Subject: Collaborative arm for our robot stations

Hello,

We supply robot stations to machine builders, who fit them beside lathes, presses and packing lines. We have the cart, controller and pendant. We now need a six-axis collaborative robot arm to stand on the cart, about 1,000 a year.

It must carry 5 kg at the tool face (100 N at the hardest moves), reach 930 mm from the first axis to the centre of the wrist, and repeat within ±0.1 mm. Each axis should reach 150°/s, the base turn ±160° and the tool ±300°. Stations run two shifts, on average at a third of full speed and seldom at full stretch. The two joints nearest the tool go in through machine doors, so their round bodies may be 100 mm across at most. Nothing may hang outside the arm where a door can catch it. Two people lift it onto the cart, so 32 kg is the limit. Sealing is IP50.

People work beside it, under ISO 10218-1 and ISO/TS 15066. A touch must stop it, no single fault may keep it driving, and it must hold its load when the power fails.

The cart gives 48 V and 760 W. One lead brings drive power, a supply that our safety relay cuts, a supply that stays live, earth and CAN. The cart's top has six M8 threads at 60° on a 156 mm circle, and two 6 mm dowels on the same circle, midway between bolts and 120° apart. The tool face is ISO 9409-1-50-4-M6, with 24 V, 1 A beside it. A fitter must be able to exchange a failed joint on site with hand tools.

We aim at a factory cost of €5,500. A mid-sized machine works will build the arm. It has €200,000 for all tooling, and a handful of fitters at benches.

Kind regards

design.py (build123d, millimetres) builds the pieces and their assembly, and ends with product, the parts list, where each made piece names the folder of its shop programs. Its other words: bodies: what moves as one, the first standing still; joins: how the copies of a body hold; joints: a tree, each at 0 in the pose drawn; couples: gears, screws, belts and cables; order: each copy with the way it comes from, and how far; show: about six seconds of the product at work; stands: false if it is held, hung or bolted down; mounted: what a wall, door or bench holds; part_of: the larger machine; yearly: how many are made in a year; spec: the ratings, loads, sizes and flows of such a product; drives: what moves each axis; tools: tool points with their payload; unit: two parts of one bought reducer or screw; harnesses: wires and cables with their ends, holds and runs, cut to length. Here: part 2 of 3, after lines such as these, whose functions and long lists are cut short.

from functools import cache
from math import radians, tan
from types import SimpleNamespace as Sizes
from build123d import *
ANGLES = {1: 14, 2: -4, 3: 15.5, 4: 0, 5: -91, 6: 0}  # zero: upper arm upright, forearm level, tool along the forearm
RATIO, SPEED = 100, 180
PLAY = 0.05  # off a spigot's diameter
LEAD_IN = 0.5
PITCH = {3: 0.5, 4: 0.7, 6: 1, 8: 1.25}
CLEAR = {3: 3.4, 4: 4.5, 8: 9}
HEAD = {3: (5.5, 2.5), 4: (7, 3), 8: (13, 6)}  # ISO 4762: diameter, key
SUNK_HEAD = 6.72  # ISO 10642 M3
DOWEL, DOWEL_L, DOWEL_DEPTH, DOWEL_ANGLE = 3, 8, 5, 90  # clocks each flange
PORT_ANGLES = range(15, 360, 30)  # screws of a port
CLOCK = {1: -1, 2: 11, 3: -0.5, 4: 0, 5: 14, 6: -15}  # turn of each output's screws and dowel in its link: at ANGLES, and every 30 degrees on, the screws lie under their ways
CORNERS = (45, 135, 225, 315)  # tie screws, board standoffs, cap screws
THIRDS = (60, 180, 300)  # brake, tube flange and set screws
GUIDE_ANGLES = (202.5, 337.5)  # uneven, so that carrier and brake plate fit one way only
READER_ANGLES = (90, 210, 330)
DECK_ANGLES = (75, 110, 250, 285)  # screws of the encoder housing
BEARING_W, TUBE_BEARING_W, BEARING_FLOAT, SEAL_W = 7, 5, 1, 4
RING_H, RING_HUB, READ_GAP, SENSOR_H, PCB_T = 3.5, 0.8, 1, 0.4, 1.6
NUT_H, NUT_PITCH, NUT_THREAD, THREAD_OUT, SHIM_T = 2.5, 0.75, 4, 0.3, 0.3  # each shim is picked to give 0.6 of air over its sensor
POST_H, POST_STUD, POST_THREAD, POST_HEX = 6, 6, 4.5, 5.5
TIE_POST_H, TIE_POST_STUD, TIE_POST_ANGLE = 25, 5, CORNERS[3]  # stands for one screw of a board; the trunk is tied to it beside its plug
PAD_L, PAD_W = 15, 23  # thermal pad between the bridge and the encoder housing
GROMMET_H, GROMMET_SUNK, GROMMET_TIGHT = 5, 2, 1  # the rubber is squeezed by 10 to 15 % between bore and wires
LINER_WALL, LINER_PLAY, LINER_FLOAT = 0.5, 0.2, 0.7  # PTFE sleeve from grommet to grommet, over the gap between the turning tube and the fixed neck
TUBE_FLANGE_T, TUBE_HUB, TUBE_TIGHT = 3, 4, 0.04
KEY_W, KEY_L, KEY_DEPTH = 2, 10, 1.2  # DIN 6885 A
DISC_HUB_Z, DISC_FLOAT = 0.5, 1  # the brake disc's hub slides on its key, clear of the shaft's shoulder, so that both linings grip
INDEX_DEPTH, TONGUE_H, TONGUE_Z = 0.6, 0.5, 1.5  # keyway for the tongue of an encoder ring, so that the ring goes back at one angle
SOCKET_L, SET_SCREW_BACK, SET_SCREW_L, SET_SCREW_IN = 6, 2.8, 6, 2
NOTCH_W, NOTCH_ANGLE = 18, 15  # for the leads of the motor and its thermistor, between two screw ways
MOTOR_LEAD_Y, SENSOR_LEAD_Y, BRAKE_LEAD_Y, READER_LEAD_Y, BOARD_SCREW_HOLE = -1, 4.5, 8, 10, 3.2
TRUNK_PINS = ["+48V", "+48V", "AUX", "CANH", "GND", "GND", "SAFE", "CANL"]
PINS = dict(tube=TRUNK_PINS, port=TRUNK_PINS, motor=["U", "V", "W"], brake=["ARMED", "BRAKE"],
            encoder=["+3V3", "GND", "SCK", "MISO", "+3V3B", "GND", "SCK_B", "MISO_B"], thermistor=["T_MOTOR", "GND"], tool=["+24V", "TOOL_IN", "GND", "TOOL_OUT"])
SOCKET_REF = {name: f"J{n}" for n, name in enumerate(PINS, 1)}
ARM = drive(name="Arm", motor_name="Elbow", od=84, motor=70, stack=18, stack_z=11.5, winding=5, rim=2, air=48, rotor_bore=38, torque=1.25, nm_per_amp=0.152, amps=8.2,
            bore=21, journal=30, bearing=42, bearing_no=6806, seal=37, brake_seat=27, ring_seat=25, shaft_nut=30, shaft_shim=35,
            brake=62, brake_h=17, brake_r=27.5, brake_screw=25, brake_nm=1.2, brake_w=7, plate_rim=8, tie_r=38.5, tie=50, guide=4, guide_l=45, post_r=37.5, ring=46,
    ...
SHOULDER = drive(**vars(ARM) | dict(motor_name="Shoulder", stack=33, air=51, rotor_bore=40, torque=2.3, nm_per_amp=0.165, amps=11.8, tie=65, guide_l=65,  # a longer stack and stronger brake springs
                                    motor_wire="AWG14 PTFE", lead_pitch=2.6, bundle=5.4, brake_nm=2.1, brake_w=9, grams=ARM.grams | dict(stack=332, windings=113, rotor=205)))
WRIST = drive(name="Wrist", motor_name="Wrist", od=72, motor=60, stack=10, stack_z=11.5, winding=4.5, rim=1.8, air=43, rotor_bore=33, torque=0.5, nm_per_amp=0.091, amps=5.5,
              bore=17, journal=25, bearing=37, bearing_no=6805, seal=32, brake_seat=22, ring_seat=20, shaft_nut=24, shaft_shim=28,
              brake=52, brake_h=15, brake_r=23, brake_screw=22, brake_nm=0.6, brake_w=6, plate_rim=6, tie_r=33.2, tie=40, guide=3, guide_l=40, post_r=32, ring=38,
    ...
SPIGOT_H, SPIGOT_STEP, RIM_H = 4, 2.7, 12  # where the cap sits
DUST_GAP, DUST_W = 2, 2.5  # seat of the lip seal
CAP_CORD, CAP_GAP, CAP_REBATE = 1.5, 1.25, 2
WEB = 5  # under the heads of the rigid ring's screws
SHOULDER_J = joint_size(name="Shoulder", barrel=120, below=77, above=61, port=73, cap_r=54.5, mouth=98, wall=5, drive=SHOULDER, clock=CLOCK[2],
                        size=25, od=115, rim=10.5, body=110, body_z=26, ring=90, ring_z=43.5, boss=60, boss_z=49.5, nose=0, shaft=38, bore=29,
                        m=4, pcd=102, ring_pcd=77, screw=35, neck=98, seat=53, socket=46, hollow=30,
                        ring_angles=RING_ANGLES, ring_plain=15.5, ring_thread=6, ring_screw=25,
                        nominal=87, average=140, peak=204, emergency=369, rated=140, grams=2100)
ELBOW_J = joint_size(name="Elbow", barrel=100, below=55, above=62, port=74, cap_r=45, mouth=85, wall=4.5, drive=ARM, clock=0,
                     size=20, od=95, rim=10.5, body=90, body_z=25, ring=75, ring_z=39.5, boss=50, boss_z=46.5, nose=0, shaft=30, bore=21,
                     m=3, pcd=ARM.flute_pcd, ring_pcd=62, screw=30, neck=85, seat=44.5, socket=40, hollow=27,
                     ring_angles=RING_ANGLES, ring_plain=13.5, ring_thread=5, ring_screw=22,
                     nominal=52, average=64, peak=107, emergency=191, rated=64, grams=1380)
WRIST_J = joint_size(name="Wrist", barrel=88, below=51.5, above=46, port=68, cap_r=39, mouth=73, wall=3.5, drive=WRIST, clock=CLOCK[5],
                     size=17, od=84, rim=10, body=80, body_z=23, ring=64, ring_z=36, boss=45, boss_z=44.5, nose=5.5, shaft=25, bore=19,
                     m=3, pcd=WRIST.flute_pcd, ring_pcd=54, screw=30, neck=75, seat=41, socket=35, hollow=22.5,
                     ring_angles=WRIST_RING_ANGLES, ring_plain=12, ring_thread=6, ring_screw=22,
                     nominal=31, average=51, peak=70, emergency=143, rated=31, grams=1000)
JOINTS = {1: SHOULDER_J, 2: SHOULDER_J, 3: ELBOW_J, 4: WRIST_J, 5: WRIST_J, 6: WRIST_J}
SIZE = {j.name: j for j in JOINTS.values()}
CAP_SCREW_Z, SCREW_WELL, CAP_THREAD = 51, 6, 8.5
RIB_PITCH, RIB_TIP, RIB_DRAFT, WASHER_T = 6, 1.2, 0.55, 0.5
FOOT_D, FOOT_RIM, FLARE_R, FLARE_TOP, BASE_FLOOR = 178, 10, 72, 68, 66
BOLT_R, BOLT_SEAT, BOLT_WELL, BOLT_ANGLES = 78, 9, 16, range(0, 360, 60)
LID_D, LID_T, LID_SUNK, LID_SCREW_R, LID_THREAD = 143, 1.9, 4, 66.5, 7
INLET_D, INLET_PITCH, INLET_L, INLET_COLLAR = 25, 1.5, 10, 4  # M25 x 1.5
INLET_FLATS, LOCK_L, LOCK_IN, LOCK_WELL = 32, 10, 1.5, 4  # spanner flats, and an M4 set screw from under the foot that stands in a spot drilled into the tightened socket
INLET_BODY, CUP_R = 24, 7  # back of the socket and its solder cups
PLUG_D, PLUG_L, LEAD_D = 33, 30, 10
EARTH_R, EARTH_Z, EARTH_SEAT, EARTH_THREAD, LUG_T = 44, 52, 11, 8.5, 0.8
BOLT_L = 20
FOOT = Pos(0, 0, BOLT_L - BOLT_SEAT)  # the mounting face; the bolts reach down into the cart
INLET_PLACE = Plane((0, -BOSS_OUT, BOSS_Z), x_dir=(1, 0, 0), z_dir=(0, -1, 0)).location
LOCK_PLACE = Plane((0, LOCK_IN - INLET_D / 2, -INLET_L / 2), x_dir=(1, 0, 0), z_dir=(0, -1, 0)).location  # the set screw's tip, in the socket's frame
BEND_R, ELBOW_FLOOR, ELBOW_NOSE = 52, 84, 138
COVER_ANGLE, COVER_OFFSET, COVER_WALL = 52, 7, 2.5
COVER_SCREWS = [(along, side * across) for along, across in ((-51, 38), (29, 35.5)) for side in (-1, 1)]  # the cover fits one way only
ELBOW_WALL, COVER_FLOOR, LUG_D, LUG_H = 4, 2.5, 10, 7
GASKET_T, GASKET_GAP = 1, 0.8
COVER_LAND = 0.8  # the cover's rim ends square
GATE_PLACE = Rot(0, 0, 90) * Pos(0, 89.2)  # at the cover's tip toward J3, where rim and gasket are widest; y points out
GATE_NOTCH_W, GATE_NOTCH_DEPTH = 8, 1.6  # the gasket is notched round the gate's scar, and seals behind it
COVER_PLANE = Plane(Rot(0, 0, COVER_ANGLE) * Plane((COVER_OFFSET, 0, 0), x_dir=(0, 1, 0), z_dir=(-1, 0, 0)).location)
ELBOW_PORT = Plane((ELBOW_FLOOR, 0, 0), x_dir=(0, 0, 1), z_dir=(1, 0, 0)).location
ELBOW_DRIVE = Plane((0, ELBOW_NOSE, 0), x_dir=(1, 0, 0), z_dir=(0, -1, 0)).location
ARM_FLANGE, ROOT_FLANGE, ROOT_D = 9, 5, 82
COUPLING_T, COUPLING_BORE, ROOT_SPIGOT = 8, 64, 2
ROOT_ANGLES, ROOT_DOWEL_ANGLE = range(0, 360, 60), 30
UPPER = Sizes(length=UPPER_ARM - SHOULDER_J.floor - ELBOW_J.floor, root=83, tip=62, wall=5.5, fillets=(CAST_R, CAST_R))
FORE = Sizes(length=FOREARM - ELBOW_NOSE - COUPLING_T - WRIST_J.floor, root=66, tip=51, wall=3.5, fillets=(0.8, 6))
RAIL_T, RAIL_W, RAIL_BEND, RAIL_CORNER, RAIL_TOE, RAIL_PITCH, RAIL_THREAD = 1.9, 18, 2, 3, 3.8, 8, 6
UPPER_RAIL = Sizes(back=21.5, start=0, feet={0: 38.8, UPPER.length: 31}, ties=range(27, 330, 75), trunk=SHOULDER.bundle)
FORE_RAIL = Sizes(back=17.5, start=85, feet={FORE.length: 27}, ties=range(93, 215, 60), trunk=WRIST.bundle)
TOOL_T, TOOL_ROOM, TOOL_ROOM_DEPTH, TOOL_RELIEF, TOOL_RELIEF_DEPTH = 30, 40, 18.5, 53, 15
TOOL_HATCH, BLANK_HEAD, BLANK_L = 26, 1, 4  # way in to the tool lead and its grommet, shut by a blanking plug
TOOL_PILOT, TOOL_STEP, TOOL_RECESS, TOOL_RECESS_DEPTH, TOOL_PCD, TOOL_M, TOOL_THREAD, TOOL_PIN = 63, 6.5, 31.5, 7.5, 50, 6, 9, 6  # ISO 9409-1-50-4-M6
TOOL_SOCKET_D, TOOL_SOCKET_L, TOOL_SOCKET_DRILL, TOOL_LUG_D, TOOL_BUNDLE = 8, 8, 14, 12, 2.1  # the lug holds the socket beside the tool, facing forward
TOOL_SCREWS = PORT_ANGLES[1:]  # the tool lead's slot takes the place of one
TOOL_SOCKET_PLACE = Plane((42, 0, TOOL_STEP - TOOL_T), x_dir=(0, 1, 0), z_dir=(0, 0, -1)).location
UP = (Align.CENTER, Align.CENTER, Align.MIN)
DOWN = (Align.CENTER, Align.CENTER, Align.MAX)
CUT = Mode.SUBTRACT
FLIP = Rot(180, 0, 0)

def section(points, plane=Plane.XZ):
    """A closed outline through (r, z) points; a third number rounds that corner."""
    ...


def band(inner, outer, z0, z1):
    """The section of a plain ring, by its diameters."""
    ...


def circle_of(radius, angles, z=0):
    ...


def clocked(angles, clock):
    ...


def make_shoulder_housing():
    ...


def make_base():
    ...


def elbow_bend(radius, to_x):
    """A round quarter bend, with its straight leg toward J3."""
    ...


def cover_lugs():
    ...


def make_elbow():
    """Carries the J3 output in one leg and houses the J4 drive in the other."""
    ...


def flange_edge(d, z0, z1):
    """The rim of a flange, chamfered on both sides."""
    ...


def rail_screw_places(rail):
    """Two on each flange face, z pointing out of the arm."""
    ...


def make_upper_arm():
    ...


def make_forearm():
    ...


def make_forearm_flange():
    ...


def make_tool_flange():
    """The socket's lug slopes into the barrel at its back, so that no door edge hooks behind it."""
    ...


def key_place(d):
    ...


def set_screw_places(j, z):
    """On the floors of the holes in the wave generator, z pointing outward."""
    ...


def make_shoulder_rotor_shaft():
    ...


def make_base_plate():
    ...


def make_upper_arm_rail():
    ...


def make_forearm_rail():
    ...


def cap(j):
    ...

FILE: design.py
def make_shoulder_cap():
    return cap(SHOULDER_J)


def make_elbow_cap():
    return cap(ELBOW_J)


def make_wrist_cap():
    return cap(WRIST_J)


def cover_dome(inset):
    """The outer corner of the bend, lying on its seat."""
    with BuildPart() as dome:
        with Locations(COVER_PLANE.location.inverse()):
            add(elbow_bend(ELBOW_J.r - inset, ELBOW_FLOOR))
        split(bisect_by=Plane.XY)
    return dome.part


def cover_skin():
    with BuildPart() as skin:
        add(cover_dome(0))
        split(bisect_by=Plane.XY.offset(COVER_LAND))
        extrude(skin.faces().filter_by(Plane.XY)[0], COVER_LAND)
        with Locations([(*p, COVER_FLOOR) for p in COVER_SCREWS]):
            Cone(SCREW_WELL / 2, SCREW_WELL / 2 + 0.4, 22, align=UP, mode=CUT)
    return skin.part


def cover_room():
    with BuildPart() as room:
        add(cover_dome(COVER_WALL))
        with Locations(COVER_SCREWS):  # screw bosses
            Cone(LUG_D / 2 - 0.2, LUG_D / 2 + 0.3, 28, align=UP, mode=CUT)
    return room.part


def make_elbow_cover():
    with BuildPart() as piece:
        add(cover_skin())
        add(cover_room(), mode=CUT)
        with Locations(COVER_SCREWS):
            Cylinder(CLEAR[3] / 2, COVER_FLOOR, align=UP, mode=CUT)
    return piece.part


def make_elbow_gasket():
    outline, window = (cover_dome(inset).faces().filter_by(Plane.XY)[0] for inset in (0, ELBOW_WALL))
    with BuildPart() as piece:
        with BuildSketch():
            add(outline)
            add(window, mode=CUT)
            add(cover_lugs())
            add(outline, mode=Mode.INTERSECT)
            with Locations(COVER_SCREWS):
                Circle(CLEAR[3] / 2, mode=CUT)
            with Locations(GATE_PLACE):
                SlotOverall(GATE_NOTCH_W, 2 * GATE_NOTCH_DEPTH, mode=CUT)
        extrude(amount=GASKET_T)
    return piece.part


# ---------------------------------------------------------------- bought units
def make_reducer_output(j):
    """Output plate, outer ring of the crossed roller bearing, and the flexspline."""
    r, race, cup, hole = (j.od - 0.03) / 2, j.ring / 2 + 0.3, j.size * 1.27, j.drive.flange_hub / 2
    nose = [(j.boss / 2, -j.nose), (j.boss / 2, 0)] if j.nose else []
    with BuildPart() as piece:
        revolve(section([(hole + LEAD_IN, -j.nose), *nose, (r - LEAD_IN, 0), (r, LEAD_IN), (r, j.rim), (j.body / 2, j.rim), (j.body / 2, j.body_z - LEAD_IN), (j.body / 2 - LEAD_IN, j.body_z),
                         (race, j.body_z), (race, 8), (cup, 8), (cup, j.ring_z - 7), (cup - 0.8, j.ring_z - 7), (cup - 0.8, 6), (hole, 6), (hole, LEAD_IN - j.nose)]), Axis.Z)
        with Locations(circle_of(j.pcd / 2, PORT_ANGLES)):
            Hole((j.m + 0.5) / 2)
        with Locations(circle_of(j.pcd / 2, [DOWEL_ANGLE]) + circle_of(j.drive.flange_r, THIRDS, -j.nose)):
            Cylinder(1.5, 5, align=UP, mode=CUT)
    return piece.part


def make_reducer_ring(j):
    """Rigid ring, inner ring of the crossed roller bearing, and the input cover with its pilot."""
    r, cup, boss, hole = j.ring / 2, j.size * 1.27 + 0.3, (j.boss - 0.03) / 2, j.shaft / 2 + 0.3
    with BuildPart() as piece:
        revolve(section([(cup, 8.3), (r, 8.3), (r, j.ring_z - LEAD_IN), (r - LEAD_IN, j.ring_z), (boss, j.ring_z), (boss, j.boss_z - LEAD_IN), (boss - LEAD_IN, j.boss_z),
                         (hole, j.boss_z), (hole, j.ring_z - 6.5), (cup, j.ring_z - 6.5)]), Axis.Z)
        with Locations(circle_of(j.ring_pcd / 2, j.ring_angles, j.ring_z)):
            Cylinder((j.m + 0.5) / 2, j.ring_plain, align=DOWN, mode=CUT)
            Cylinder(j.m / 2, j.ring_plain + j.ring_thread, align=DOWN, mode=CUT)
    return piece.part


def make_wave_generator(j):
    """Hollow input shaft with the cam and its flexible bearing; its driven end is on the rigid ring's side."""
    r, cam = (j.shaft - 0.03) / 2, j.size * 1.27 - 1.1
    with BuildPart() as piece:
        revolve(section([(j.bore / 2, 6.5), (r, 6.5), (r, j.ring_z - 16), (cam, j.ring_z - 16), (cam, j.ring_z - 7), (r, j.ring_z - 7),
                         (r, j.shaft_end - LEAD_IN), (r - LEAD_IN, j.shaft_end), (j.bore / 2, j.shaft_end)]), Axis.Z)
        with Locations(set_screw_places(j, j.shaft_end)):
            Cylinder(1.55, SET_SCREW_L, align=UP, mode=CUT)
    return piece.part


def make_stator(d):
    with BuildPart() as piece:
        with BuildSketch():
            Circle(d.motor / 2)
            Circle(d.air / 2, mode=CUT)
            with PolarLocations(d.air / 2, 18):  # slot mouths
                Rectangle(3, 1.5, mode=CUT)
        extrude(amount=d.stack)
        chamfer(piece.edges().filter_by(GeomType.CIRCLE).group_by(SortBy.RADIUS)[-1], 0.4)
    return piece.part


def make_winding(d):
    """One potted end winding."""
    inner, outer = d.air / 2 + 0.5, d.motor / 2 - d.rim
    with BuildPart() as piece:
        revolve(section([(inner, 0), (outer, 0), (outer, d.winding - 1), (outer - 1, d.winding), (inner + 1, d.winding), (inner, d.winding - 1)]), Axis.Z)
    return piece.part


def make_ring(bore, outside, height, edge=0.3):
    with BuildPart() as piece:
        revolve(band(bore, outside, 0, height), Axis.Z)
        chamfer(piece.edges().filter_by(GeomType.CIRCLE), edge)
    return piece.part


def make_inner_ring(bore, outside, width):
    """A deep groove bearing's inner ring, with its row of balls as one torus."""
    with BuildPart() as piece:
        add(make_ring(bore, bore + 3.8, width))
        with Locations((0, 0, width / 2)):
            Torus((bore + outside) / 4, (outside - bore) / 8)
    return piece.part


def make_outer_ring(bore, outside, width):
    with BuildPart() as piece:
        add(make_ring(outside - 3.8, outside, width))
        with Locations((0, 0, width / 2)):
            Torus((bore + outside) / 4, (outside - bore) / 8 + PLAY, mode=CUT)
    return piece.part


def make_rotor(d):
    with BuildPart() as piece:
        add(make_ring(d.rotor_bore, d.air - 1.2, d.stack))
        with PolarLocations(d.air / 2, 20):  # gaps between the magnets
            Box(4, 0.8, d.stack, align=UP, mode=CUT)
    return piece.part


def make_brake(d):
    """Flange, armature and coil body, with the room for the disc, and threads in its back for the encoder's reader."""
    hub, disc = d.brake_seat / 2 + 5, d.brake_r - 3
    with BuildPart() as piece:
        revolve(section([(hub, 0), *flange_edge(d.brake, 0, d.brake_h), (hub, d.brake_h), (hub, 5.1), (disc, 5.1), (disc, 1.9), (hub, 1.9)]), Axis.Z)
        with Locations(circle_of(d.brake_r, THIRDS)):
            Hole(CLEAR[3] / 2)
        with Locations(circle_of(d.brake_r, READER_ANGLES, d.brake_h)):
            Cylinder(1.5, POST_STUD + 1.5, align=DOWN, mode=CUT)
    return piece.part


def make_brake_disc(d):
    with BuildPart() as piece:
        with Locations((0, 0, DISC_HUB_Z)):
            add(make_ring(d.brake_seat, d.brake_seat + 8, KEY_L + 1.5))
        revolve(band(d.brake_seat + 4, 2 * d.brake_r - 7, 2, 5), Axis.Z)
        with Locations((d.brake_seat / 2, 0, 0)):
            Box(KEY_W, KEY_W + 0.04, d.brake_h, align=UP, mode=CUT)
    return piece.part


def make_reader(d):
    """One card with a sensor on each face, for the motor's ring below and the output's ring above; the two share neither supply nor data lines."""
    with BuildPart() as piece:
        with BuildSketch():
            Circle(d.brake / 2 + 0.5)
            Circle(d.shaft_nut / 2 + 1, mode=CUT)
            with Locations(circle_of(d.brake_r, READER_ANGLES)):
                Circle(BOARD_SCREW_HOLE / 2, mode=CUT)
        extrude(amount=PCB_T)
        with Locations((3 - d.ring / 2, 0, PCB_T / 2)):
            Box(5, 5, PCB_T + 2 * SENSOR_H)
        with Locations((d.flat - 5, READER_LEAD_Y, PCB_T)):  # where its lead is potted in
            Box(4, 9, 3, align=UP)
    return piece.part


def make_encoder_ring(bore, outside):
    """A tongue in its bore stands in the seat's keyway."""
    with BuildPart() as piece:
        add(make_ring(bore, outside, RING_H))
        with Locations((bore / 2, 0, TONGUE_Z)):
            Box(2 * TONGUE_H, KEY_W - PLAY, RING_H - TONGUE_Z - LEAD_IN, align=UP)
    return piece.part


def make_output_ring(d):
    """Its hub bears on the inner ring of the tube's bearing."""
    with BuildPart() as piece:
        add(make_encoder_ring(d.tube_end, d.ring))
        add(make_ring(d.tube_end, d.tube_end + 3, RING_H + RING_HUB))
    return piece.part


def make_liner(j):
    outside = j.drive.tube_bore - LINER_PLAY
    with BuildPart() as piece:
        revolve(band(outside - 2 * LINER_WALL, outside, 0, j.liner), Axis.Z)
    return piece.part


def make_ring_nut(thread, outside):
    with BuildPart() as piece:
        add(make_ring(thread, outside, NUT_H))
        with PolarLocations(outside / 2, 4):
            Box(1.6, 2.5, NUT_H, align=UP, mode=CUT)
    return piece.part


def make_thermal_pad():
    with BuildPart() as piece:
        Box(PAD_L, PAD_W, POST_H, align=UP)
    return piece.part


def make_dust_seal(j):
    """Its case sits in the housing, and its thin greased lip runs on the reducer's ground steel body."""
    r, outer = j.body / 2, j.body / 2 + DUST_GAP
    with BuildPart() as piece:
        revolve(section([(outer, 0), (outer, DUST_W), (r + 0.7, DUST_W), (r - 0.1, 0.9), (r + 0.25, 0.6), (r + 0.9, 1.8), (outer - 0.7, 1.8), (outer - 0.7, 0)]), Axis.Z)
    return piece.part


def make_blanking_plug():
    r = TOOL_HATCH / 2 + 0.15
    with BuildPart() as piece:
        revolve(section([(0, -BLANK_HEAD), (r + 1.5, -BLANK_HEAD), (r + 1.5, 0), (r, 0), (r, BLANK_L - LEAD_IN), (r - LEAD_IN, BLANK_L), (r - 2, BLANK_L), (r - 2, 1), (0, 1)]), Axis.Z)
    return piece.part


def make_shaft_seal(d):
    r, outer = d.journal / 2, d.seal / 2
    with BuildPart() as piece:
        revolve(section([(r + 1, 0), (outer, 0), (outer, SEAL_W), (outer - 1, SEAL_W), (outer - 1, 1), (r + 1.6, 1), (r + 1, 3.4), (r - 0.15, 3.2), (r - 0.15, 2.8)]), Axis.Z)
    return piece.part


def make_o_ring(bore, cord):
    with BuildPart() as piece:
        Torus((bore + cord) / 2, cord / 2)
    return piece.part


def make_key():
    with BuildPart() as piece:
        with BuildSketch():
            SlotOverall(KEY_L, KEY_W + 0.02)  # tight in the shaft
        extrude(amount=KEY_W)
    return piece.part


def hexagon(across_flats, z):
    with BuildSketch(Plane.XY.offset(z)) as sketch:
        RegularPolygon(across_flats / 2, 6, major_radius=False)
    return sketch.sketch


def make_screw(standard, d, length):
    r, (head, key) = d / 2, HEAD[d]
    outline, top, key = {"ISO4762": ([(r, 0), (head / 2, 0), (head / 2, 0.9 * d), (head / 2 - 0.1 * d, d)], d, key),
                         "ISO7380": ([(r, 0), (2.85, 0), (2.85, 0.3), (2.2, 1.1), (1.3, 1.65)], 1.65, 2),
                         "ISO10642": ([(r, r - SUNK_HEAD / 2), (SUNK_HEAD / 2, 0)], 0, 2),
                         "ISO4026": ([(r, 0)], 0, r)}[standard]
    with BuildPart() as piece:
        revolve(section([(0, -length), (r, -length), *outline, (0, top)]), Axis.Z)
        extrude(hexagon(key, top), -0.6 * key, mode=CUT)
    return piece.part


def make_dowel(d, length):
    with BuildPart() as piece:
        Cylinder(d / 2, length, align=UP)
        chamfer(piece.edges().filter_by(GeomType.CIRCLE), 0.3)
    return piece.part


def make_standoff(height, stud):
    with BuildPart() as piece:
        extrude(hexagon(POST_HEX, 0), height)
        Cylinder(1.5, stud, align=DOWN)
        with Locations((0, 0, height)):
            Cylinder(1.5, POST_THREAD, align=DOWN, mode=CUT)
    return piece.part


def make_base_socket():
    with BuildPart() as piece:
        with BuildSketch():
            Circle(PLUG_D / 2 + 1)
            Rectangle(INLET_FLATS, 2 * PLUG_D, mode=Mode.INTERSECT)
        extrude(amount=INLET_COLLAR)
        Cylinder(INLET_D / 2, INLET_L, align=DOWN)
        Cylinder(10, INLET_BODY, align=DOWN)
        Cylinder(14, INLET_COLLAR + 10, align=UP)
        with Locations(LOCK_PLACE):
            Cylinder(2.05, LOCK_L, align=UP, mode=CUT)
    return piece.part


def make_base_plug():
    """Fluted coupling nut, shell and cable gland."""
    r = PLUG_D / 2
    with BuildPart() as piece:
        revolve(section([(14, 0), (r - 1, 0), (r, 1), (r, 12), (r - 1.5, 13.5), (13, 13.5), (13, 20), (9, 24), (8, PLUG_L), (0, PLUG_L), (0, 10.5), (14, 10.5)]), Axis.Z)
        extrude(hexagon(19, 23), 5)
        with PolarLocations(r + 0.5, 24):
            Cylinder(1.1, 13, align=UP, mode=CUT)
    return piece.part


def make_tool_socket():
    with BuildPart() as piece:
        Cylinder(TOOL_SOCKET_D / 2, TOOL_SOCKET_L, align=DOWN)
        extrude(hexagon(10, 0), 2.5)
        Cylinder(4.7, 6, align=UP)
        with Locations(circle_of(1.8, CORNERS, 6)):
            Cylinder(0.55, 4, align=DOWN, mode=CUT)
    return piece.part


# ---------------------------------------------------------------- where the links stand: OUT is a joint's output side, CASE its housing
OUT, CASE = {1: FOOT * Pos(0, 0, BASE_FLOOR)}, {}
INLET = FOOT * INLET_PLACE
CASE[1] = OUT[1] * Rot(0, 0, ANGLES[1])
OUT[2] = CASE[1] * SHOULDER_J.port_place
CASE[2] = OUT[2] * Rot(0, 0, ANGLES[2])
UPPER_PLACE = CASE[2] * SHOULDER_J.port_place
CASE[3] = UPPER_PLACE * Pos(0, 0, UPPER.length) * FLIP * ELBOW_J.port_place.inverse()
OUT[3] = CASE[3] * Rot(0, 0, 180 + ANGLES[3])
ELBOW_PLACE = OUT[3] * ELBOW_PORT.inverse()
GASKET_PLACE = ELBOW_PLACE * COVER_PLANE.location
COVER_PLACE = GASKET_PLACE * Pos(0, 0, GASKET_GAP)
CASE[4] = ELBOW_PLACE * ELBOW_DRIVE
OUT[4] = CASE[4] * Rot(0, 0, -ANGLES[4])
FORE_PLACE = OUT[4] * Pos(0, 0, -COUPLING_T) * FLIP
CASE[5] = FORE_PLACE * Pos(0, 0, FORE.length) * Rot(0, 180, 0) * WRIST_J.port_place.inverse()
OUT[5] = CASE[5] * Rot(0, 0, -ANGLES[5])
CASE[6] = OUT[5] * WRIST_J.port_place.inverse()
OUT[6] = CASE[6] * Rot(0, 0, -ANGLES[6])

LINKS = ["base", "shoulder", "upper arm", "elbow", "forearm", "wrist", "tool"]
CASE_LINK = {k: LINKS[k if k < 3 else k - 1] for k in JOINTS}  # J1 and J2 ride on their own outputs
OUT_LINK = {k: LINKS[k - 1 if k < 3 else k] for k in JOINTS}


def point(place, *xyz):
    return [round(v, 4) for v in (place * Pos(*xyz)).position]


def way(place, *xyz):
    return [round(v, 7) for v in (place * Pos(*xyz)).position - place.position]


# ---------------------------------------------------------------- parts list
RED, BLACK, CAP_GREY = "#b40f3a paint", "#35363b paint", "#3a3b42 plastic"
CAST, BAR, SHEET = "aluminium A356", "aluminium 6061-T6", "aluminium 5052-H32"  # the foundry treats the castings to T6 before they are machined
pieces = {}


def made(name, material, finish):
    pieces[name] = {"folder": name.lower().replace(" ", "_"), "material": material, "finish": finish}


def bought(name, sold_as, material, finish, grams, **more):
    pieces[name] = {"bought": sold_as, "material": material, "finish": finish, "grams": grams, **more}


def threads(places, d, length, male=False, pitch=None):
    return [{"male": male, "d": d, "pitch": pitch or PITCH[d], "from": point(p, 0, 0, 0), "to": point(p, 0, 0, length)} for p in places]


made("Base", CAST, BLACK)
pieces["Base"]["threads"] = threads([INLET_PLACE], INLET_D, -INLET_L, pitch=INLET_PITCH)
for name in ("Base plate", "Upper arm rail", "Forearm rail"):
    made(name, SHEET, "aluminium")
for name in ("Upper arm", "Elbow", "Forearm"):
    made(name, CAST, RED)
made("Elbow cover", "ABS", CAP_GREY)
made("Elbow gasket", "rubber", "black rubber")
made("Forearm flange", BAR, RED)
made("Tool flange", BAR, "#1c1c1f anodised")
for j in SIZE.values():
    made(f"{j.name} housing", CAST, RED)
    made(f"{j.name} cap", "ABS", CAP_GREY)
    made(f"{j.name} rotor shaft", "alloy steel 42CrMo4", "bright steel")
    made(f"{j.name} wire tube", BAR, "aluminium")
    unit = f"strain wave reducer with crossed roller bearing, hollow unit {j.size}, {RATIO} to 1, {j.nominal} N m nominal, {j.average} on average, {j.peak} peak, {j.emergency} in an emergency, bore {j.bore}"
    unit += "; to drawing: driven end on the rigid ring's side with three radial holes, output plate with centre bore, three M3 and dowel hole"
    bought(f"{j.name} reducer output", unit, "alloy steel", "bright steel", round(0.48 * j.grams), threads=threads(circle_of(j.drive.flange_r, THIRDS, -j.nose), 3, 5))
    bought(f"{j.name} reducer ring", unit, "alloy steel", "grey steel", round(0.39 * j.grams), threads=threads(circle_of(j.ring_pcd / 2, j.ring_angles, j.ring_z - j.ring_plain), j.m, -j.ring_thread))
    bought(f"{j.name} wave generator", unit, "alloy steel", "bright steel", round(0.13 * j.grams))
    bought(f"{j.name} dust ring", f"thin lip seal without spring, {j.body} x {j.body + 2 * DUST_GAP} x {DUST_W}, greased", "rubber NBR", "black rubber", round(j.body / 50, 1))
    pieces[f"{j.name} cap seal"] = {"bought": f"ORING {j.barrel - 2 * SPIGOT_STEP:g}x{CAP_CORD}", "material": "rubber NBR"}
    d = j.drive
    made(f"{j.name} stator carrier", BAR, "aluminium")
    unit = f"frameless torque motor {d.motor} x {d.stack}, bore {d.rotor_bore}, 48 V, {d.torque} N m, {d.nm_per_amp} N m/A, 3000 rpm, with thermistor"
    bought(f"{j.name} stator", unit, "laminated silicon steel", "steel", d.grams["stack"])
    bought(f"{j.name} winding", unit, "copper, potted", "copper", d.grams["windings"] / 2)
    bought(f"{j.name} rotor", unit, "steel ring with neodymium magnets", "nickel", d.grams["rotor"])
    unit = f"thin spring-applied brake {d.brake_nm} N m, 48 V {d.brake_w} W, bore {d.brake_seat}, {d.brake} x {d.brake_h}"
    bought(f"{j.name} brake", unit, "mild steel S235", "zinc steel", d.grams["brake"], threads=threads(circle_of(d.brake_r, READER_ANGLES, d.brake_h), 3, -POST_STUD - 1.5))
    bought(f"{j.name} brake disc", unit, "steel hub, disc with linings", "black linings", d.grams["disc"])
    pieces[f"{j.name} guide pin"] = {"bought": f"ISO2338 {d.guide}x{d.guide_l}"}
    bought(f"{j.name} grommet", f"slit cable grommet {d.tube_bore + GROMMET_TIGHT} x {GROMMET_H}, bore {d.bundle}", "rubber NBR", "black rubber", 1)
    bought(f"{j.name} liner", f"thin-wall PTFE sleeving {d.tube_bore - LINER_PLAY:g} x {LINER_WALL}, cut to {j.liner:g}", "PTFE", "white plastic", round(0.0033 * d.tube_bore * j.liner, 1))
for d in (ARM, WRIST):
    for name in ("brake plate", "tube flange", "encoder housing"):
        made(f"{d.name} {name}", BAR, "aluminium")
    made(f"{d.name} drive board", "FR4", "green")
    unit = f"dual magnetic encoder {d.ring}, two keyed rings and reader, absolute 19 bit with non-volatile turn counter, two separate SSI channels, 3.3 V"
    bought(f"{d.name} encoder reader", unit, "glass-epoxy", "blue plastic", d.grams["reader"])
    bought(f"{d.name} motor encoder ring", unit, "steel", "blackened steel", d.grams["ring"])
    bought(f"{d.name} output encoder ring", unit, "steel", "blackened steel", d.grams["ring"])
    unit = f"ball bearing {d.bearing_no}-2Z, {d.journal} x {d.bearing} x {BEARING_W}"
    bought(f"{d.name} bearing inner ring", unit, "bearing steel", "bright steel", 9)
    bought(f"{d.name} bearing outer ring", unit, "bearing steel", "bright steel", 15)
    unit = f"ball bearing {d.tube_bearing_no}-2Z, {d.tube_end} x {d.tube_bearing} x {TUBE_BEARING_W}"
    bought(f"{d.name} tube bearing inner ring", unit, "bearing steel", "bright steel", 3)
    bought(f"{d.name} tube bearing outer ring", unit, "bearing steel", "bright steel", 4.5)
    for on, thread, nut, shim in (("shaft", d.ring_seat, d.shaft_nut, d.shaft_shim), ("tube", d.tube_end, d.tube_nut, d.tube_shim)):
        bought(f"{d.name} {on} nut", f"slotted ring nut M{thread}x{NUT_PITCH}, {nut} x {NUT_H}", "brass", "brass", round(0.016 * (nut ** 2 - thread ** 2), 1),
               threads=threads([Pos()], thread, NUT_H, pitch=NUT_PITCH))
        bought(f"{d.name} {on} shim", f"shim ring {thread} x {shim} x {SHIM_T}, steel, DIN 988", "steel", "bright steel", round(0.0018 * (shim ** 2 - thread ** 2), 1))
    bought(f"{d.name} shaft seal", f"shaft seal {d.journal} x {d.seal} x {SEAL_W}", "rubber NBR", "black rubber", 2)
bought("Tool grommet", f"slit cable grommet {WRIST.tube_bore + GROMMET_TIGHT} x {GROMMET_H}, bore {TOOL_BUNDLE}", "rubber NBR", "black rubber", 1)
for name, height, stud, grams in (("Standoff", POST_H, POST_STUD, 1.4), ("Tie post", TIE_POST_H, TIE_POST_STUD, 5.6)):
    bought(name, f"brass board pillar M3 x {height}, stud {stud}, thread {POST_THREAD} deep", "brass", "brass", grams,
           threads=threads([Pos()], 3, -stud, male=True) + threads([Pos(0, 0, height)], 3, -POST_THREAD))
bought("Thermal pad", f"soft thermal gap pad {PAD_L} x {PAD_W} x {POST_H}, 6 W/m K, self-adhesive", "silicone", "grey rubber", 6)
bought("Blanking plug", f"rubber blanking plug for a {TOOL_HATCH} hole", "rubber NBR", "black rubber", 2)
bought("Sealing washer", f"nylon sealing washer 3 x 5.5 x {WASHER_T}, self-retaining", "nylon", "black plastic", 0.01)
bought("Key", "parallel key DIN6885 A 2 x 2 x 10, steel C45", "steel C45", "bright steel", 0.3)
pieces["Dowel"] = {"bought": f"ISO2338 {DOWEL}x{DOWEL_L}"}
bought("Base socket", "circular panel connector 28, 9 poles, 25 A, M25 x 1.5", "brass", "nickel", 60,
       threads=threads([Pos()], INLET_D, -INLET_L, True, INLET_PITCH) + threads([Pos(0, 0, INLET_COLLAR)], 28, 10, True, 1.5))
bought("Base plug", "circular cable plug 28, 9 poles, 25 A", "zinc", "nickel", 75, threads=threads([Pos()], 28, 10.5, pitch=1.5))
bought("Tool socket", "M8 panel connector, 4 poles, 3 A, with leads", "brass", "nickel", 8, threads=threads([Pos()], TOOL_SOCKET_D, -TOOL_SOCKET_L, True, 1))

# ---------------------------------------------------------------- copies, joins and the order of assembly
at, bodies, joins, fitted = {}, {link: [] for link in LINKS}, [], {k: Sizes() for k in JOINTS}
GROMMET = {k: f"{j.name} grommet" for k, j in JOINTS.items()} | {6: "Tool grommet"}
SCREW_NAMES = {"ISO4762": "Screw", "ISO7380": "Button screw", "ISO10642": "Countersunk screw", "ISO4026": "Set screw"}


def copy(name, body, place):
    at.setdefault(name, []).append(place)
    bodies.setdefault(body, []).append(f"{name}-{len(at[name])}")
    return bodies[body][-1]


def put(copies, place=None, travel=0):
    """A step: the copies come in along the place's z, from below if travel is negative."""
    step = {"put": [copies] if isinstance(copies, str) else copies}
    return step | {"from": way(place, 0, 0, 1 if travel > 0 else -1), "travel": abs(travel)} if travel else step


def aside(name, steps, place, travel):
    """Steps that build a group on the bench and then fit it."""
    return [{"group": name, "steps": steps}, put(f"@{name}", place, travel)]

def screws(d, length, body, frame, places, standard="ISO4762", travel=150):
    """Screws that clamp metal are of class 10.9; they, set screws, ring nuts, standoffs and both sockets go in with medium threadlocker. Those on ABS go in dry."""
    name = f"{SCREW_NAMES[standard]} M{d}x{length}"
    pieces[name] = {"bought": f"{standard} M{d}x{length}", "finish": "blackened steel" if (d, length) in ((3, 55), (3, 10), (3, 8), (8, BOLT_L)) else "zinc steel"}
    return put([copy(name, body, frame * p) for p in places], frame * places[0], travel)


def sealed_screws(length, body, frame, places):
    """M3 screws of a cap or cover, each on a sealing washer that lies in its well."""
    return [put([copy("Sealing washer", body, frame * p) for p in places], frame, 70), screws(3, length, body, frame, [p * Pos(0, 0, WASHER_T) for p in places], travel=70)]


def dowel(j, body, frame, host, angle):
    """An m6 pin, pressed into an H7 hole with retaining compound."""
    pin = copy("Dowel", body, frame * circle_of(j.pcd / 2, [angle], -DOWEL_DEPTH)[0])
    joins.append([pin, host, "press"])
    return put(pin, frame, 25)


def flange_dowel(j, body, port, host, clock):
    """The dowel of a reducer's output or of an arm's flange, which stands in the slot of that port."""
    return dowel(j, body, port * FLIP, host, -DOWEL_ANGLE - clock)


def drive_part(k, name, z, body, turn=Pos()):
    """A copy on the axis of drive k, z above its seat."""
    j = JOINTS[k]
    return copy(f"{j.name} {name}" if f"{j.name} {name}" in pieces else f"{j.drive.name} {name}", body, CASE[k] * Pos(0, 0, j.seat + z) * turn)


def build_reducer(k):
    """The reducer gets its dowel, rotor shaft and wire tube.

    The bearing is pressed onto the loose shaft by its inner ring. The shaft's socket is bonded, and three set screws stand in holes of the wave generator.
    """
    j, f, out, link, rotor = JOINTS[k], fitted[k], OUT[k] * Rot(0, 0, CLOCK[k]), OUT_LINK[k], f"J{k} rotor"
    d, seat, nose = j.drive, CASE[k] * Pos(0, 0, j.seat), out * Pos(0, 0, -j.nose)
    f.output = copy(f"{j.name} reducer output", link, out)
    f.wave = copy(f"{j.name} wave generator", rotor, CASE[k])
    ring = copy(f"{j.name} reducer ring", CASE_LINK[k], CASE[k])
    f.shaft, f.rotor = drive_part(k, "rotor shaft", 0, rotor), drive_part(k, "rotor", d.stack_z, rotor)
    inner, outer = drive_part(k, "bearing inner ring", d.bearing_z, rotor), drive_part(k, "bearing outer ring", d.bearing_z, CASE_LINK[k])
    key = copy("Key", rotor, seat * key_place(d))
    f.tube = copy(f"{j.name} wire tube", link, out)
    flange = copy(f"{d.name} tube flange", link, nose)
    joins.extend([[f.rotor, f.shaft, "glue"], [inner, f.shaft, "press"], [key, f.shaft, "press"], [f.shaft, f.wave, "glue"], [f.tube, flange, "press"]])
    return [put([f.output, ring, f.wave]), flange_dowel(j, link, OUT[k], f.output, CLOCK[k]),
            *aside(f"J{k} rotor", [put(f.shaft), put(f.rotor, seat, 90), put([inner, outer], seat, 60), put(key, seat * key_place(d), 20)], seat, 30),
            *[screws(3, SET_SCREW_L, rotor, CASE[k], [p * Pos(0, 0, SET_SCREW_L)], "ISO4026", 50) for p in set_screw_places(j, j.shaft_end)],
            *aside(f"J{k} tube", [put(flange), put(f.tube, out, 20)], out, -170),
            screws(3, 6, link, nose, [p * FLIP for p in circle_of(d.flange_r, THIRDS, -TUBE_FLANGE_T)], "ISO10642", 20)]


def prepared(k, host):
    """On the bench, the casting round drive k gets its lip seal, and two pins that lead the stator over the magnets and clock carrier and brake plate."""
    j, link = JOINTS[k], CASE_LINK[k]
    seal = copy(f"{j.name} dust ring", link, CASE[k] * Pos(0, 0, j.foot))
    pins = [copy(f"{j.name} guide pin", link, CASE[k] * p) for p in circle_of(j.drive.tie_r, GUIDE_ANGLES, j.ring_z + 0.5)]
    joins.extend([piece, host, "press"] for piece in (seal, *pins))
    return [put(host), put(pins, CASE[k], 170), put(seal, CASE[k], -20)]


def fit_drive(k):
    """From the cap end: stator, brake plate, brake, encoders, their housing and the board. All are slip fits under screws or nuts, and come off again without a puller."""
    j, f, link, out, rotor = JOINTS[k], fitted[k], CASE_LINK[k], OUT_LINK[k], f"J{k} rotor"
    d, seat = j.drive, CASE[k] * Pos(0, 0, j.seat)

    def part(name, z, body=link, turn=Pos()):
        return drive_part(k, name, z, body, turn)

    def lowered(*copies):
        return [put(c, seat, 150) for c in copies]

    def card(piece, radius, angles, z, but=()):
        posts = [copy("Standoff", link, seat * p * Rot(0, 0, 30)) for p in circle_of(radius, angles, z - POST_H)]
        return [*lowered(posts, piece), screws(3, 5, link, seat, circle_of(radius, [a for a in angles if a not in but], z + PCB_T))]

    carrier, f.stator = part("stator carrier", 0), part("stator", d.stack_z)
    f.winding, lower_winding = part("winding", d.stack_top), part("winding", d.stack_z, turn=FLIP)
    plate, seal = part("brake plate", d.plate_z), part("shaft seal", d.bearing_z + BEARING_W + BEARING_FLOAT + SEAL_W, turn=FLIP)
    f.brake, disc = part("brake", d.brake_z), part("brake disc", d.brake_z, rotor)
    f.reader, f.board = part("encoder reader", d.reader_z), part("drive board", d.board_z)
    f.cover, pad = part("encoder housing", d.skirt_z), copy("Thermal pad", link, seat * Pos(d.pad_x, 0, d.deck_z))
    tied = [TIE_POST_ANGLE] * (k != 4)  # in the elbow, J3's grommet holds the trunk close to its plug
    f.posts = [copy("Tie post", link, seat * p) for p in circle_of(d.post_r, tied, d.board_z + PCB_T)]
    output_ring = copy(f"{d.name} output encoder ring", out, OUT[k] * Rot(0, 0, CLOCK[k]) * Pos(0, 0, j.seat + d.output_ring_z))
    # The seal's rubber case is 0.2 over its size
    joins.extend([[f.stator, carrier, "glue"], [seal, plate, "press"], [pad, f.cover, "glue"]])
    steps = [*aside(f"J{k} stator", [put(carrier), put([f.stator, f.winding, lower_winding], seat, 60)], seat, 170),
             *aside(f"J{k} brake plate", [put(plate), put(seal, seat, -20)], seat, 150),
             screws(3, d.tie, link, seat, circle_of(d.tie_r, CORNERS, d.skirt_z), travel=170),
             *lowered([f.brake, disc]), screws(3, d.brake_screw, link, seat, circle_of(d.brake_r, THIRDS, d.brake_z + d.brake_h)),
             *lowered(part("shaft shim", d.motor_ring_z - SHIM_T, rotor), part("motor encoder ring", d.motor_ring_z, rotor), part("shaft nut", d.motor_ring_z + RING_H, rotor)),
             *card(f.reader, d.brake_r, READER_ANGLES, d.reader_z),
             *lowered(part("tube shim", d.output_ring_z - SHIM_T, out), output_ring,
                      [part("tube bearing inner ring", d.tube_bearing_z, out), part("tube bearing outer ring", d.tube_bearing_z)], part("tube nut", d.tube_bearing_z + TUBE_BEARING_W, out), f.cover),
             screws(3, 40, link, seat, circle_of(d.post_r, DECK_ANGLES, d.deck_z)), *lowered(pad), *card(f.board, d.post_r, CORNERS, d.board_z, tied), *lowered(*f.posts)]
    f.done = copy(f"{j.name} liner", out, OUT[k] * Pos(0, 0, j.low_z + GROMMET_H))
    return [*steps, put(f.done, seat, 200)]


def fit_grommets(k):
    """The wires have been led through the liner. A slit grommet is closed round them and pushed in at each end."""
    j, f = JOINTS[k], fitted[k]
    f.high_place, f.low_place = CASE[k] * Pos(0, 0, j.high_z), OUT[k] * Pos(0, 0, j.low_z)
    f.low, f.high = copy(GROMMET[k], OUT_LINK[k], f.low_place), copy(GROMMET[k], CASE_LINK[k], f.high_place)
    joins.extend([[f.low, f.tube, "press"], [f.high, f.cover, "press"]])
    return [put(f.low, OUT[k], -50), put(f.high, CASE[k], 80)]


def output_screws(k):
    """They hold a reducer's output in the next link, and go down the screw ways of the finished joint."""
    j = JOINTS[k]
    return screws(j.m, j.screw, OUT_LINK[k], OUT[k], circle_of(j.pcd / 2, clocked(TOOL_SCREWS if k == 6 else PORT_ANGLES, CLOCK[k]), j.body_z), travel=190)


def module(k, casting, first=(), last=()):
    """A whole joint with its leads and its length of trunk: built, shimmed, commutated and run in on the bench, and exchanged as one."""
    j = JOINTS[k]
    return {"group": f"J{k} module", "steps": [
        *build_reducer(k), *first, *aside(f"J{k} housing", prepared(k, casting), CASE[k], 170),
        screws(j.m, j.ring_screw, CASE_LINK[k], CASE[k], circle_of(j.ring_pcd / 2, j.ring_angles, j.ring_z + WEB), travel=170), *fit_drive(k), *last, *fit_grommets(k)]}


def wired_arm(arm, strip, rail, link, place):
    """The trunk is tied to the loose rail. The arm goes over both, and sideways under the rail's feet."""
    places = [p * Pos(0, 0, RAIL_T) for p in rail_screw_places(rail)]
    return [put(strip), {"put": [arm], "path": [way(place, 14, 0, 0), way(place, 0, 0, 380)]},
            *[screws(3, 6, link, place, places[n:n + 2], "ISO7380", 20) for n in range(0, len(places), 2)]]


def flange_screws(d, length, body, frame, places, rise=130):
    """Screws round a link come in from the side, then run along it."""
    return [{"put": screws(d, length, body, frame, [p])["put"], "path": [way(frame * p, 0, 0, rise), way(frame * p, 250, 0, 0)]} for p in places]


def arm_dowel(k, arm):
    j = JOINTS[k]
    return flange_dowel(j, CASE_LINK[k], CASE[k] * j.port_place, arm, j.clock)


def arm_screws(k):
    """The ring of screws that holds an arm's flange in the port of joint k."""
    j = JOINTS[k]
    return flange_screws(j.m, 16, CASE_LINK[k], CASE[k] * j.port_place, circle_of(j.pcd / 2, clocked(PORT_ANGLES, j.clock), ARM_FLANGE))


base = copy("Base", "base", FOOT)
case = {k: copy(f"{JOINTS[k].name} housing", CASE_LINK[k], CASE[k]) for k in (1, 2, 3, 5, 6)}
upper_arm = copy("Upper arm", "upper arm", UPPER_PLACE)
elbow = copy("Elbow", "elbow", ELBOW_PLACE)
forearm = copy("Forearm", "forearm", FORE_PLACE)
upper_rail, fore_rail = copy("Upper arm rail", "upper arm", UPPER_PLACE), copy("Forearm rail", "forearm", FORE_PLACE)
coupling = copy("Forearm flange", "forearm", OUT[4])
tool = copy("Tool flange", "tool", OUT[6])
inlet = copy("Base socket", "base", INLET)
plug = copy("Base plug", "base", INLET * Pos(0, 0, INLET_COLLAR))
tool_socket = copy("Tool socket", "tool", OUT[6] * TOOL_SOCKET_PLACE)
blank = copy("Blanking plug", "tool", OUT[6] * Pos(0, 0, TOOL_RECESS_DEPTH - TOOL_T))
joins.append([blank, tool, "press"])
earth = screws(4, 8, "base", FOOT, [Pos(EARTH_R, 0, EARTH_Z - LUG_T) * FLIP], travel=70)
bolts = flange_screws(8, BOLT_L, "base", FOOT, circle_of(BOLT_R, BOLT_ANGLES, BOLT_SEAT), 45)
pieces["Screw M8x20"]["hosted"] = True  # they go into the cart's top plate

# The elbow has no screw ways: its module takes in the forearm flange, from which the forearm unbolts outside.
order = [module(1, case[1]), module(2, case[2]), module(3, case[3]),
         module(4, elbow, first=[put(coupling, OUT[4], -40), output_screws(4)]), module(5, case[5]),
         module(6, case[6], last=[*aside("tool flange", [put(tool), put(tool_socket, OUT[6] * TOOL_SOCKET_PLACE, 30)], OUT[6], -40), output_screws(6)])]
order += [put(base), put(inlet, INLET, 40), screws(4, LOCK_L, "base", INLET, [LOCK_PLACE * Pos(0, 0, LOCK_L)], "ISO4026", 30), earth,
          put("@J1 module", OUT[1], 40), output_screws(1),
          put(copy("Base plate", "base", FOOT * Pos(0, 0, LID_SUNK - LID_T)), FOOT, -20),
          screws(3, 8, "base", FOOT, [p * FLIP for p in circle_of(LID_SCREW_R, CORNERS, LID_SUNK - LID_T)], "ISO7380", 20), *bolts,
          put("@J2 module", OUT[2], 40), output_screws(2),
          *aside("wired upper arm", [*wired_arm(upper_arm, upper_rail, UPPER_RAIL, "upper arm", UPPER_PLACE), arm_dowel(2, upper_arm), arm_dowel(3, upper_arm)], UPPER_PLACE, 30), *arm_screws(2),
          put("@J3 module", UPPER_PLACE, 30), *arm_screws(3),
          put("@J4 module", OUT[3], -40), output_screws(3),
          dowel(WRIST_J, "forearm", FORE_PLACE, coupling, ROOT_DOWEL_ANGLE),
          *aside("wired forearm", [*wired_arm(forearm, fore_rail, FORE_RAIL, "forearm", FORE_PLACE), arm_dowel(5, forearm)], FORE_PLACE, 30),
          *flange_screws(3, 12, "forearm", FORE_PLACE, circle_of(WRIST_J.pcd / 2, ROOT_ANGLES, ROOT_FLANGE)),
          put("@J5 module", FORE_PLACE, 30), *arm_screws(5),
          put("@J6 module", OUT[5], -40), output_screws(5), put(blank, OUT[6], -30)]
for k in case:
    j, rim = JOINTS[k], CASE[k] * Pos(0, 0, JOINTS[k].top)
    order += [put(copy(f"{j.name} cap seal", CASE_LINK[k], rim * Pos(0, 0, CAP_REBATE / 2)), rim, 60), put(copy(f"{j.name} cap", CASE_LINK[k], rim), rim, 60),
              *sealed_screws(55, CASE_LINK[k], rim, circle_of(j.cap_r, CORNERS, CAP_SCREW_Z))]
order += [put(copy("Elbow gasket", "elbow", GASKET_PLACE), GASKET_PLACE, 60), put(copy("Elbow cover", "elbow", COVER_PLACE), COVER_PLACE, 60),
          *sealed_screws(10, "elbow", COVER_PLACE, [Pos(*p, COVER_FLOOR) for p in COVER_SCREWS]),
          put(plug, INLET, 30)]

# Rails: the cart's 48 V supply has a 16 A fuse and three outlets, which run by the base socket and the trunk from board to board, with one return:
#   +48V, for the bridges only, through the safety contactors. The brake chopper (54 V) is on the arm's side of them, and each board has a suppressor.
#     Each wrist board has a 10 A fuse at its inlet, for its bridge and the thinner trunk beyond.
#   SAFE, 48 V, 1 A on a 2 A fuse, through the safety relay. Behind each board's monitor switch it is ARMED: the only source of the brake coil and of the gate drivers' 12 V, 0.1 A.
#   AUX, 48 V, 1 A on a 2 A fuse, always on: each board's two separate 3.3 V, 0.3 A (controller and monitor), and on J6 the tool's own short-proof 24 V, 1 A.
# Each joint: motor on the board's three-phase bridge (socket J3, motor leads), brake between ARMED and its low-side switch (J4, brake leads), motor encoder on the controller and
#   output encoder on the monitor (J5, encoder leads), the winding's thermistor on an analogue input (J6, thermistor leads). Tool: socket J7, tool lead.
#   Set points come by CAN, a twisted pair in the trunk (J1, J2). After 20 ms without one, controller and monitor each stop the joint.
#   The cart's controller has to keep the load to 0.48 g at full stretch, and the arm's draw to 760 W.
# Force, speed and range are limited in two channels. Controller and monitor each have their own supply, clock, encoder, current amplifiers and CAN transceiver;
#   they compare their readings, report to the cart apart, and either one alone stops the bridge and closes the brake.
#   But both current amplifiers still read the same shunts, and one bad shunt could hide a touch from both: no release before each monitor has current sensors of its own.
# The stop button is on the pendant. The drives brake the arm; 0.4 s later, whatever they do, the relay cuts SAFE and the contactors open: the gates go dead and the springs
#   close all six brakes. No motor can feed SAFE. Controllers, encoders and tool stay live.
# To free a person, a hold-to-run key on the cart gives SAFE with the contactors open, and the pendant lifts one brake at a time while its bridge shorts the winding.
TRUNK_COLOURS = {"+48V": "red", "GND": "black", "AUX": "orange", "SAFE": "violet", "CANH": "yellow", "CANL": "green"}
KEYED = "by colour: white housings at the wire tube, black at the port"
TWIST_WIRE = "FEP robot"  # fine-stranded, for torsion
CAN_PAIR = {"kind": "2xAWG28 FEP torsion twisted pair, 120 ohm", "d": 1.5}
SURPLUS = 1  # of the wires between a joint's grommets
BRAID, TIE_UP, TIE_TOWARD = 0.8, 17, 85  # what the braid adds to a trunk; its height at a tie post, and the side on which it lies there
CUP_ANGLES = (315, 45, 135, 90, 225, 270, 180)  # of pins 2 to 8 round pin 1, with earth at 0: the CAN pair lies side by side between the two returns
TRUNK_AMPS = {1: 8, 2: 6.5, 3: 4.5, 4: 3, 5: 2, 6: 1}  # in each of the doubled supply wires
TRUNK_AWG = {1: 16, 2: 16, 3: 16, 4: 18, 5: 20, 6: 20}


def inside(k, *points):
    """Points measured from the seat of drive k."""
    return [point(CASE[k], x, y, JOINTS[k].seat + z) for x, y, z in points]


def on_board(k, socket, **more):
    return {"board": fitted[k].board, "ref": SOCKET_REF[socket], "after": fitted[k].done, **more}


def tube_plug(k):
    """The crimped contacts that pass a wire tube get their housing afterwards, on the bench; the other end comes finished."""
    return on_board(k, "tube", keyed=KEYED, fitted_in_place=True)


def port_plug(k):
    return on_board(k, "port", keyed=KEYED, after=PORT_FILLED[k])


def grommets(k):
    f = fitted[k]
    return {name: {"by": by, "at": point(place, 0, 0, GROMMET_H / 2), "along": way(place, 0, 0, 1), "after": by}
            for name, by, place in (("high", f.high, f.high_place), ("low", f.low, f.low_place))}


def down_the_tube(k, end, socket="tube"):
    """From a socket in an arch to the axis, then straight and loose in the liner between the two grommets, where the wires take up the joint's turn."""
    j, d = JOINTS[k], JOINTS[k].drive
    x, y = d.plugs[socket]
    return [end, FREE["arch"][k - 1], *inside(k, (x / 2, y / 2, d.board_z + d.arch)), "high", round(j.high_z - j.low_z + SURPLUS), "low"]


def post_tie(k):
    """Takes the trunk's pull off the port plug, and keeps it clear of the board's edge."""
    j, d = JOINTS[k], JOINTS[k].drive
    post = circle_of(d.post_r, [TIE_POST_ANGLE], j.seat + d.board_z + TIE_UP)[0] * Rot(0, 0, TIE_TOWARD - TIE_POST_ANGLE)
    bundle = JOINTS[max(k - 1, 1)].drive.bundle + BRAID
    return {f"post {k}": {"tie": fitted[k].posts[0], "at": point(CASE[k] * post, (POST_HEX + bundle) / 2 + LEAD_IN, 0, 0), "along": way(CASE[k], 0, 0, 1), "after": PORT_FILLED[k]}}


def rail_ties(strip, rail, place):
    return {f"tie {n}": {"tie": strip, "at": point(place, rail.back - RAIL_T - (rail.trunk + BRAID) / 2 - 0.2, 0, z), "along": way(place, 0, 0, 1), "after": strip} for n, z in enumerate(rail.ties, 1)}


def along_the_rail(rail):
    return [word for n in range(len(rail.ties)) for word in (rail.ties.step + 0.5, f"tie {n + 1}")][1:]


def to_the_post(k, end):
    d = JOINTS[k].drive
    x, y = d.plugs["port"]
    return [end, FREE["post"][k - 1], *inside(k, (x + 10, y + 5, d.board_z + d.arch - 3)), f"post {k}"]


def to_the_port(k):
    """From the tie post over the board's flat, past the brake between two screw ways, and out of the side port."""
    d = JOINTS[k].drive
    return inside(k, (d.flat + 4.5, -12, d.board_z - 1), (d.flat + 4.5, -10, d.reader_z - 6), (d.od / 2 + 4, -10, d.brake_z + 5))


def trunk(k, ends, runs, holds, after, name=None):
    """Brings the three rails and CAN to the board of joint k."""
    def wire(pin, net):
        awg, amps = (24, 1) if net in ("AUX", "SAFE") else (TRUNK_AWG[k], TRUNK_AMPS[k])
        return [net + ">+48V_IN" * (net == "+48V" and k > 3), f"from.{pin}", f"to.{pin}", f"AWG{awg} {TWIST_WIRE} {TRUNK_COLOURS[net]}", amps]

    pins = list(enumerate(TRUNK_PINS, 1))
    return {"name": name or f"Trunk to J{k}", "after": after, "ends": dict(zip(("from", "to"), ends)), "holds": holds, "runs": runs,
            "wires": [wire(pin, net) for pin, net in pins if "CAN" not in net],
            "cables": [CAN_PAIR | {"from": "from", "to": "to", "cores": [[net, str(pin), str(pin), TRUNK_COLOURS[net], 0.1] for pin, net in pins if "CAN" in net]}]}


def braided(*via):
    return {"via": list(via), "cover": "braid"}


def leads(k, socket, unit, start, pitch, points, size, colours, amps):
    """The leads that a unit comes with, from the place start over the seat, up past the flat to their socket."""
    root = CASE[k] * Pos(0, 0, JOINTS[k].seat) * start
    return {"name": f"J{k} {socket} leads", "after": fitted[k].done,
            "ends": {"unit": {"on": unit, "by": "lead", "at": point(root, 0, 0, 0), "out": way(root, 1, 0, 0), "row": way(root, 0, -1, 0), "pitch": pitch}, "plug": on_board(k, socket, fitted_in_place=socket == "motor")},
            "runs": [["unit", FREE[socket][k - 1], *inside(k, *points), "plug"]],
            "wires": [[net, f"unit.{pin}", f"plug.{pin}", f"{size} {colour}", amps] for pin, (net, colour) in enumerate(zip(PINS[socket], colours), 1)]}


def drive_leads(k):
    d, f, notch = JOINTS[k].drive, fitted[k], Rot(0, 0, NOTCH_ANGLE)
    past, top, winding = d.flat + 4, d.board_z + PCB_T, d.motor / 2 - d.rim
    return [leads(k, "motor", f.winding, notch * Pos(winding, MOTOR_LEAD_Y, d.stack_top + 3), d.lead_pitch,
                  [point(notch, d.od / 2 + 3.5, MOTOR_LEAD_Y, d.plate_z + 4), (past, 7, d.reader_z - 6), (past - 1, 6, top + 8), (past - 1, 5, top + 26), (d.flat - 2, 0, top + 35)],
                  d.motor_wire, ("brown", "black", "grey"), d.amps),
            leads(k, "thermistor", f.winding, notch * Pos(winding - 0.3, SENSOR_LEAD_Y, d.stack_top + 3), 1.1,
                  [point(notch, d.od / 2 + 2, SENSOR_LEAD_Y, d.plate_z + 3), (past + 3, 8, d.reader_z - 4), (past - 1, 5, top + 2), (d.flat - 1, 6, top + 13)], "AWG28 silicone", ("white", "black"), 0.01),
            leads(k, "brake", f.brake, Pos(d.brake / 2 - 1.2, BRAKE_LEAD_Y, d.brake_z + d.brake_h - 4), 1.4,
                  [(past + 2, BRAKE_LEAD_Y + 1, d.reader_z), (past, 10, top), (d.flat - 1, 13, top + 14)], "AWG26 silicone", ("red", "blue"), round(d.brake_w / 48, 2)),
            leads(k, "encoder", f.reader, Pos(d.flat - 3, READER_LEAD_Y, d.reader_z + PCB_T + 1.5), 1,
                  [(past - 1, 12, d.deck_z), (past - 3, 14, top + 10), (d.flat - 8, 20, top + 18)], "AWG28 PTFE", ("red", "black", "yellow", "green", "orange", "brown", "blue", "white"), 0.1)]


PORT_FILLED = {1: "@J2 module", 2: "@wired upper arm", 3: "@J3 module", 4: "@J4 module", 5: "@J5 module", 6: "@J6 module"}  # the step that brings each joint's port plug
FREE = dict(  # free lengths, for J1 to J6
    arch=(55, 55, 55, 50, 50, 60), post=(42, 42, 42, None, 38, 38), motor=(120, 120, 120, 115, 115, 115),
    thermistor=(90, 90, 90, 85, 85, 85), brake=(65, 65, 65, 60, 60, 60), encoder=(65,) * 6)
CUPS = INLET * Pos(0, 0, -INLET_BODY)
INLINE = FOOT * Pos(-30, 15, 11)  # the plug pair at which J1 parts from the base; it lies on the base plate
cups = {"on": inlet, "by": "solder", "at": point(CUPS, 0, 0, 0), "out": way(CUPS, 0, 0, -1)}  # soldered on the bench, before the socket is screwed in
inline = {"by": SHOULDER.trunk, "at": point(INLINE, 0, 0, 0), "row": [1, 0, 0], "after": "@J1 module"}
harnesses = [
    trunk(1, (cups | {"pins": {str(n): point(CUPS * p, 0, 0, 0) for n, p in enumerate([Pos(), *circle_of(CUP_R, CUP_ANGLES)], 1)}}, inline | {"out": [0, -1, 0], "mates": "Trunk to J1.from"}),
          [["from", 75, "to"]], {}, inlet, "Inlet lead"),
    trunk(1, (inline | {"out": [0, 1, 0], "mates": "Inlet lead.to"}, tube_plug(1)),
          [down_the_tube(1, "to"), braided("low", 120, point(FOOT, 0, 15, 30), point(FOOT, -12, 48, 16), "from")], grommets(1), fitted[1].done),
    trunk(2, (port_plug(1), tube_plug(2)), [down_the_tube(2, "to"), braided(*to_the_post(1, "from"), 105, *to_the_port(1), "low")], grommets(2) | post_tie(1), fitted[2].done),
    trunk(3, (port_plug(2), port_plug(3)),
          [braided(*to_the_post(2, "from"), 120, *to_the_port(2), *along_the_rail(UPPER_RAIL), 125, *to_the_port(3)[::-1], "post 3"), braided(*to_the_post(3, "to"))],
          post_tie(2) | rail_ties(upper_rail, UPPER_RAIL, UPPER_PLACE) | post_tie(3), upper_rail),
    trunk(4, (tube_plug(3), port_plug(4)), [down_the_tube(3, "from"), braided("low", 90, point(ELBOW_PLACE, 30, -6, -12), "to")], grommets(3), fitted[3].done),
    trunk(5, (tube_plug(4), port_plug(5)),
          [down_the_tube(4, "from"), braided("low", 100, *along_the_rail(FORE_RAIL), 120, *to_the_port(5)[::-1], "post 5"), braided(*to_the_post(5, "to"))],
          grommets(4) | rail_ties(fore_rail, FORE_RAIL, FORE_PLACE) | post_tie(5), fitted[4].done),
    trunk(6, (tube_plug(5), port_plug(6)), [down_the_tube(5, "from"), braided(*to_the_post(6, "to"), 90, *to_the_port(6), "low")], grommets(5) | post_tie(6), fitted[5].done),
    {"name": "Tool lead", "after": "@tool flange", "holds": grommets(6), "runs": [[*down_the_tube(6, "plug", "tool"), 49, "socket"]],
     "ends": {"plug": on_board(6, "tool", fitted_in_place=True),
              "socket": {"on": tool_socket, "by": "lead", "at": point(OUT[6] * TOOL_SOCKET_PLACE, 0, 0, -TOOL_SOCKET_L), "out": way(OUT[6], 0, 0, 1), "row": way(OUT[6], 0, 1, 0), "pitch": 1.2}},
     "wires": [[net, f"plug.{pin}", f"socket.{pin}", f"AWG26 {TWIST_WIRE} {colour}", 1] for pin, (net, colour) in enumerate(zip(PINS["tool"], ("brown", "white", "blue", "black")), 1)]},
    {"name": "Earth lead", "after": earth["put"][0], "runs": [["cup", 80, "lug"]], "wires": [["PE", "cup.1", "lug.1", "1.5 mm2 green-yellow"]],
     "ends": {"cup": cups | {"at": point(CUPS, CUP_R, 0, 0)}, "lug": {"on": base, "by": "ring M4", "at": point(FOOT, EARTH_R, 0, EARTH_Z), "out": [-1, 0, 0], "row": [0, 0, -1]}}},
    {"name": "Lead to the cart", "runs": [["plug", 138, "cart"]], "cables": [{"kind": "black robot cable, three supplies, earth and CAN", "d": LEAD_D, "from": "plug", "to": "cart", "amps": 16}],
     "ends": {"plug": {"on": inlet, "drawn": plug, "by": "M23 9", "amps": 25, "at": point(INLET, 0, 0, INLET_COLLAR + PLUG_L), "out": way(INLET, 0, 0, 1)},
              "cart": {"by": "open", "at": point(INLET, 0, -20, 170), "out": way(INLET, 0, 0, -1)}}},
    *[harness for k in JOINTS for harness in drive_leads(k)]]

if __name__ == "__main__":
    def placed(name, piece):
        return [place * piece for place in at[name]]

    assembly = Compound(children=[
        *placed("Base", make_base()),  # Base
        *placed("Base plate", make_base_plate()),  # Base plate
        *placed("Upper arm", make_upper_arm()),  # Upper arm
        *placed("Upper arm rail", make_upper_arm_rail()),  # Upper arm rail
        *placed("Forearm rail", make_forearm_rail()),  # Forearm rail
        *placed("Elbow", make_elbow()),  # Elbow
        *placed("Elbow cover", make_elbow_cover()),  # Elbow cover
        *placed("Elbow gasket", make_elbow_gasket()),  # Elbow gasket
        *placed("Forearm flange", make_forearm_flange()),  # Forearm flange
        *placed("Forearm", make_forearm()),  # Forearm
        *placed("Tool flange", make_tool_flange()),  # Tool flange
        *placed("Shoulder housing", make_shoulder_housing()),  # Shoulder housing
        *placed("Shoulder cap", make_shoulder_cap()),  # Shoulder cap
        *placed("Shoulder rotor shaft", make_shoulder_rotor_shaft()),  # Shoulder rotor shaft
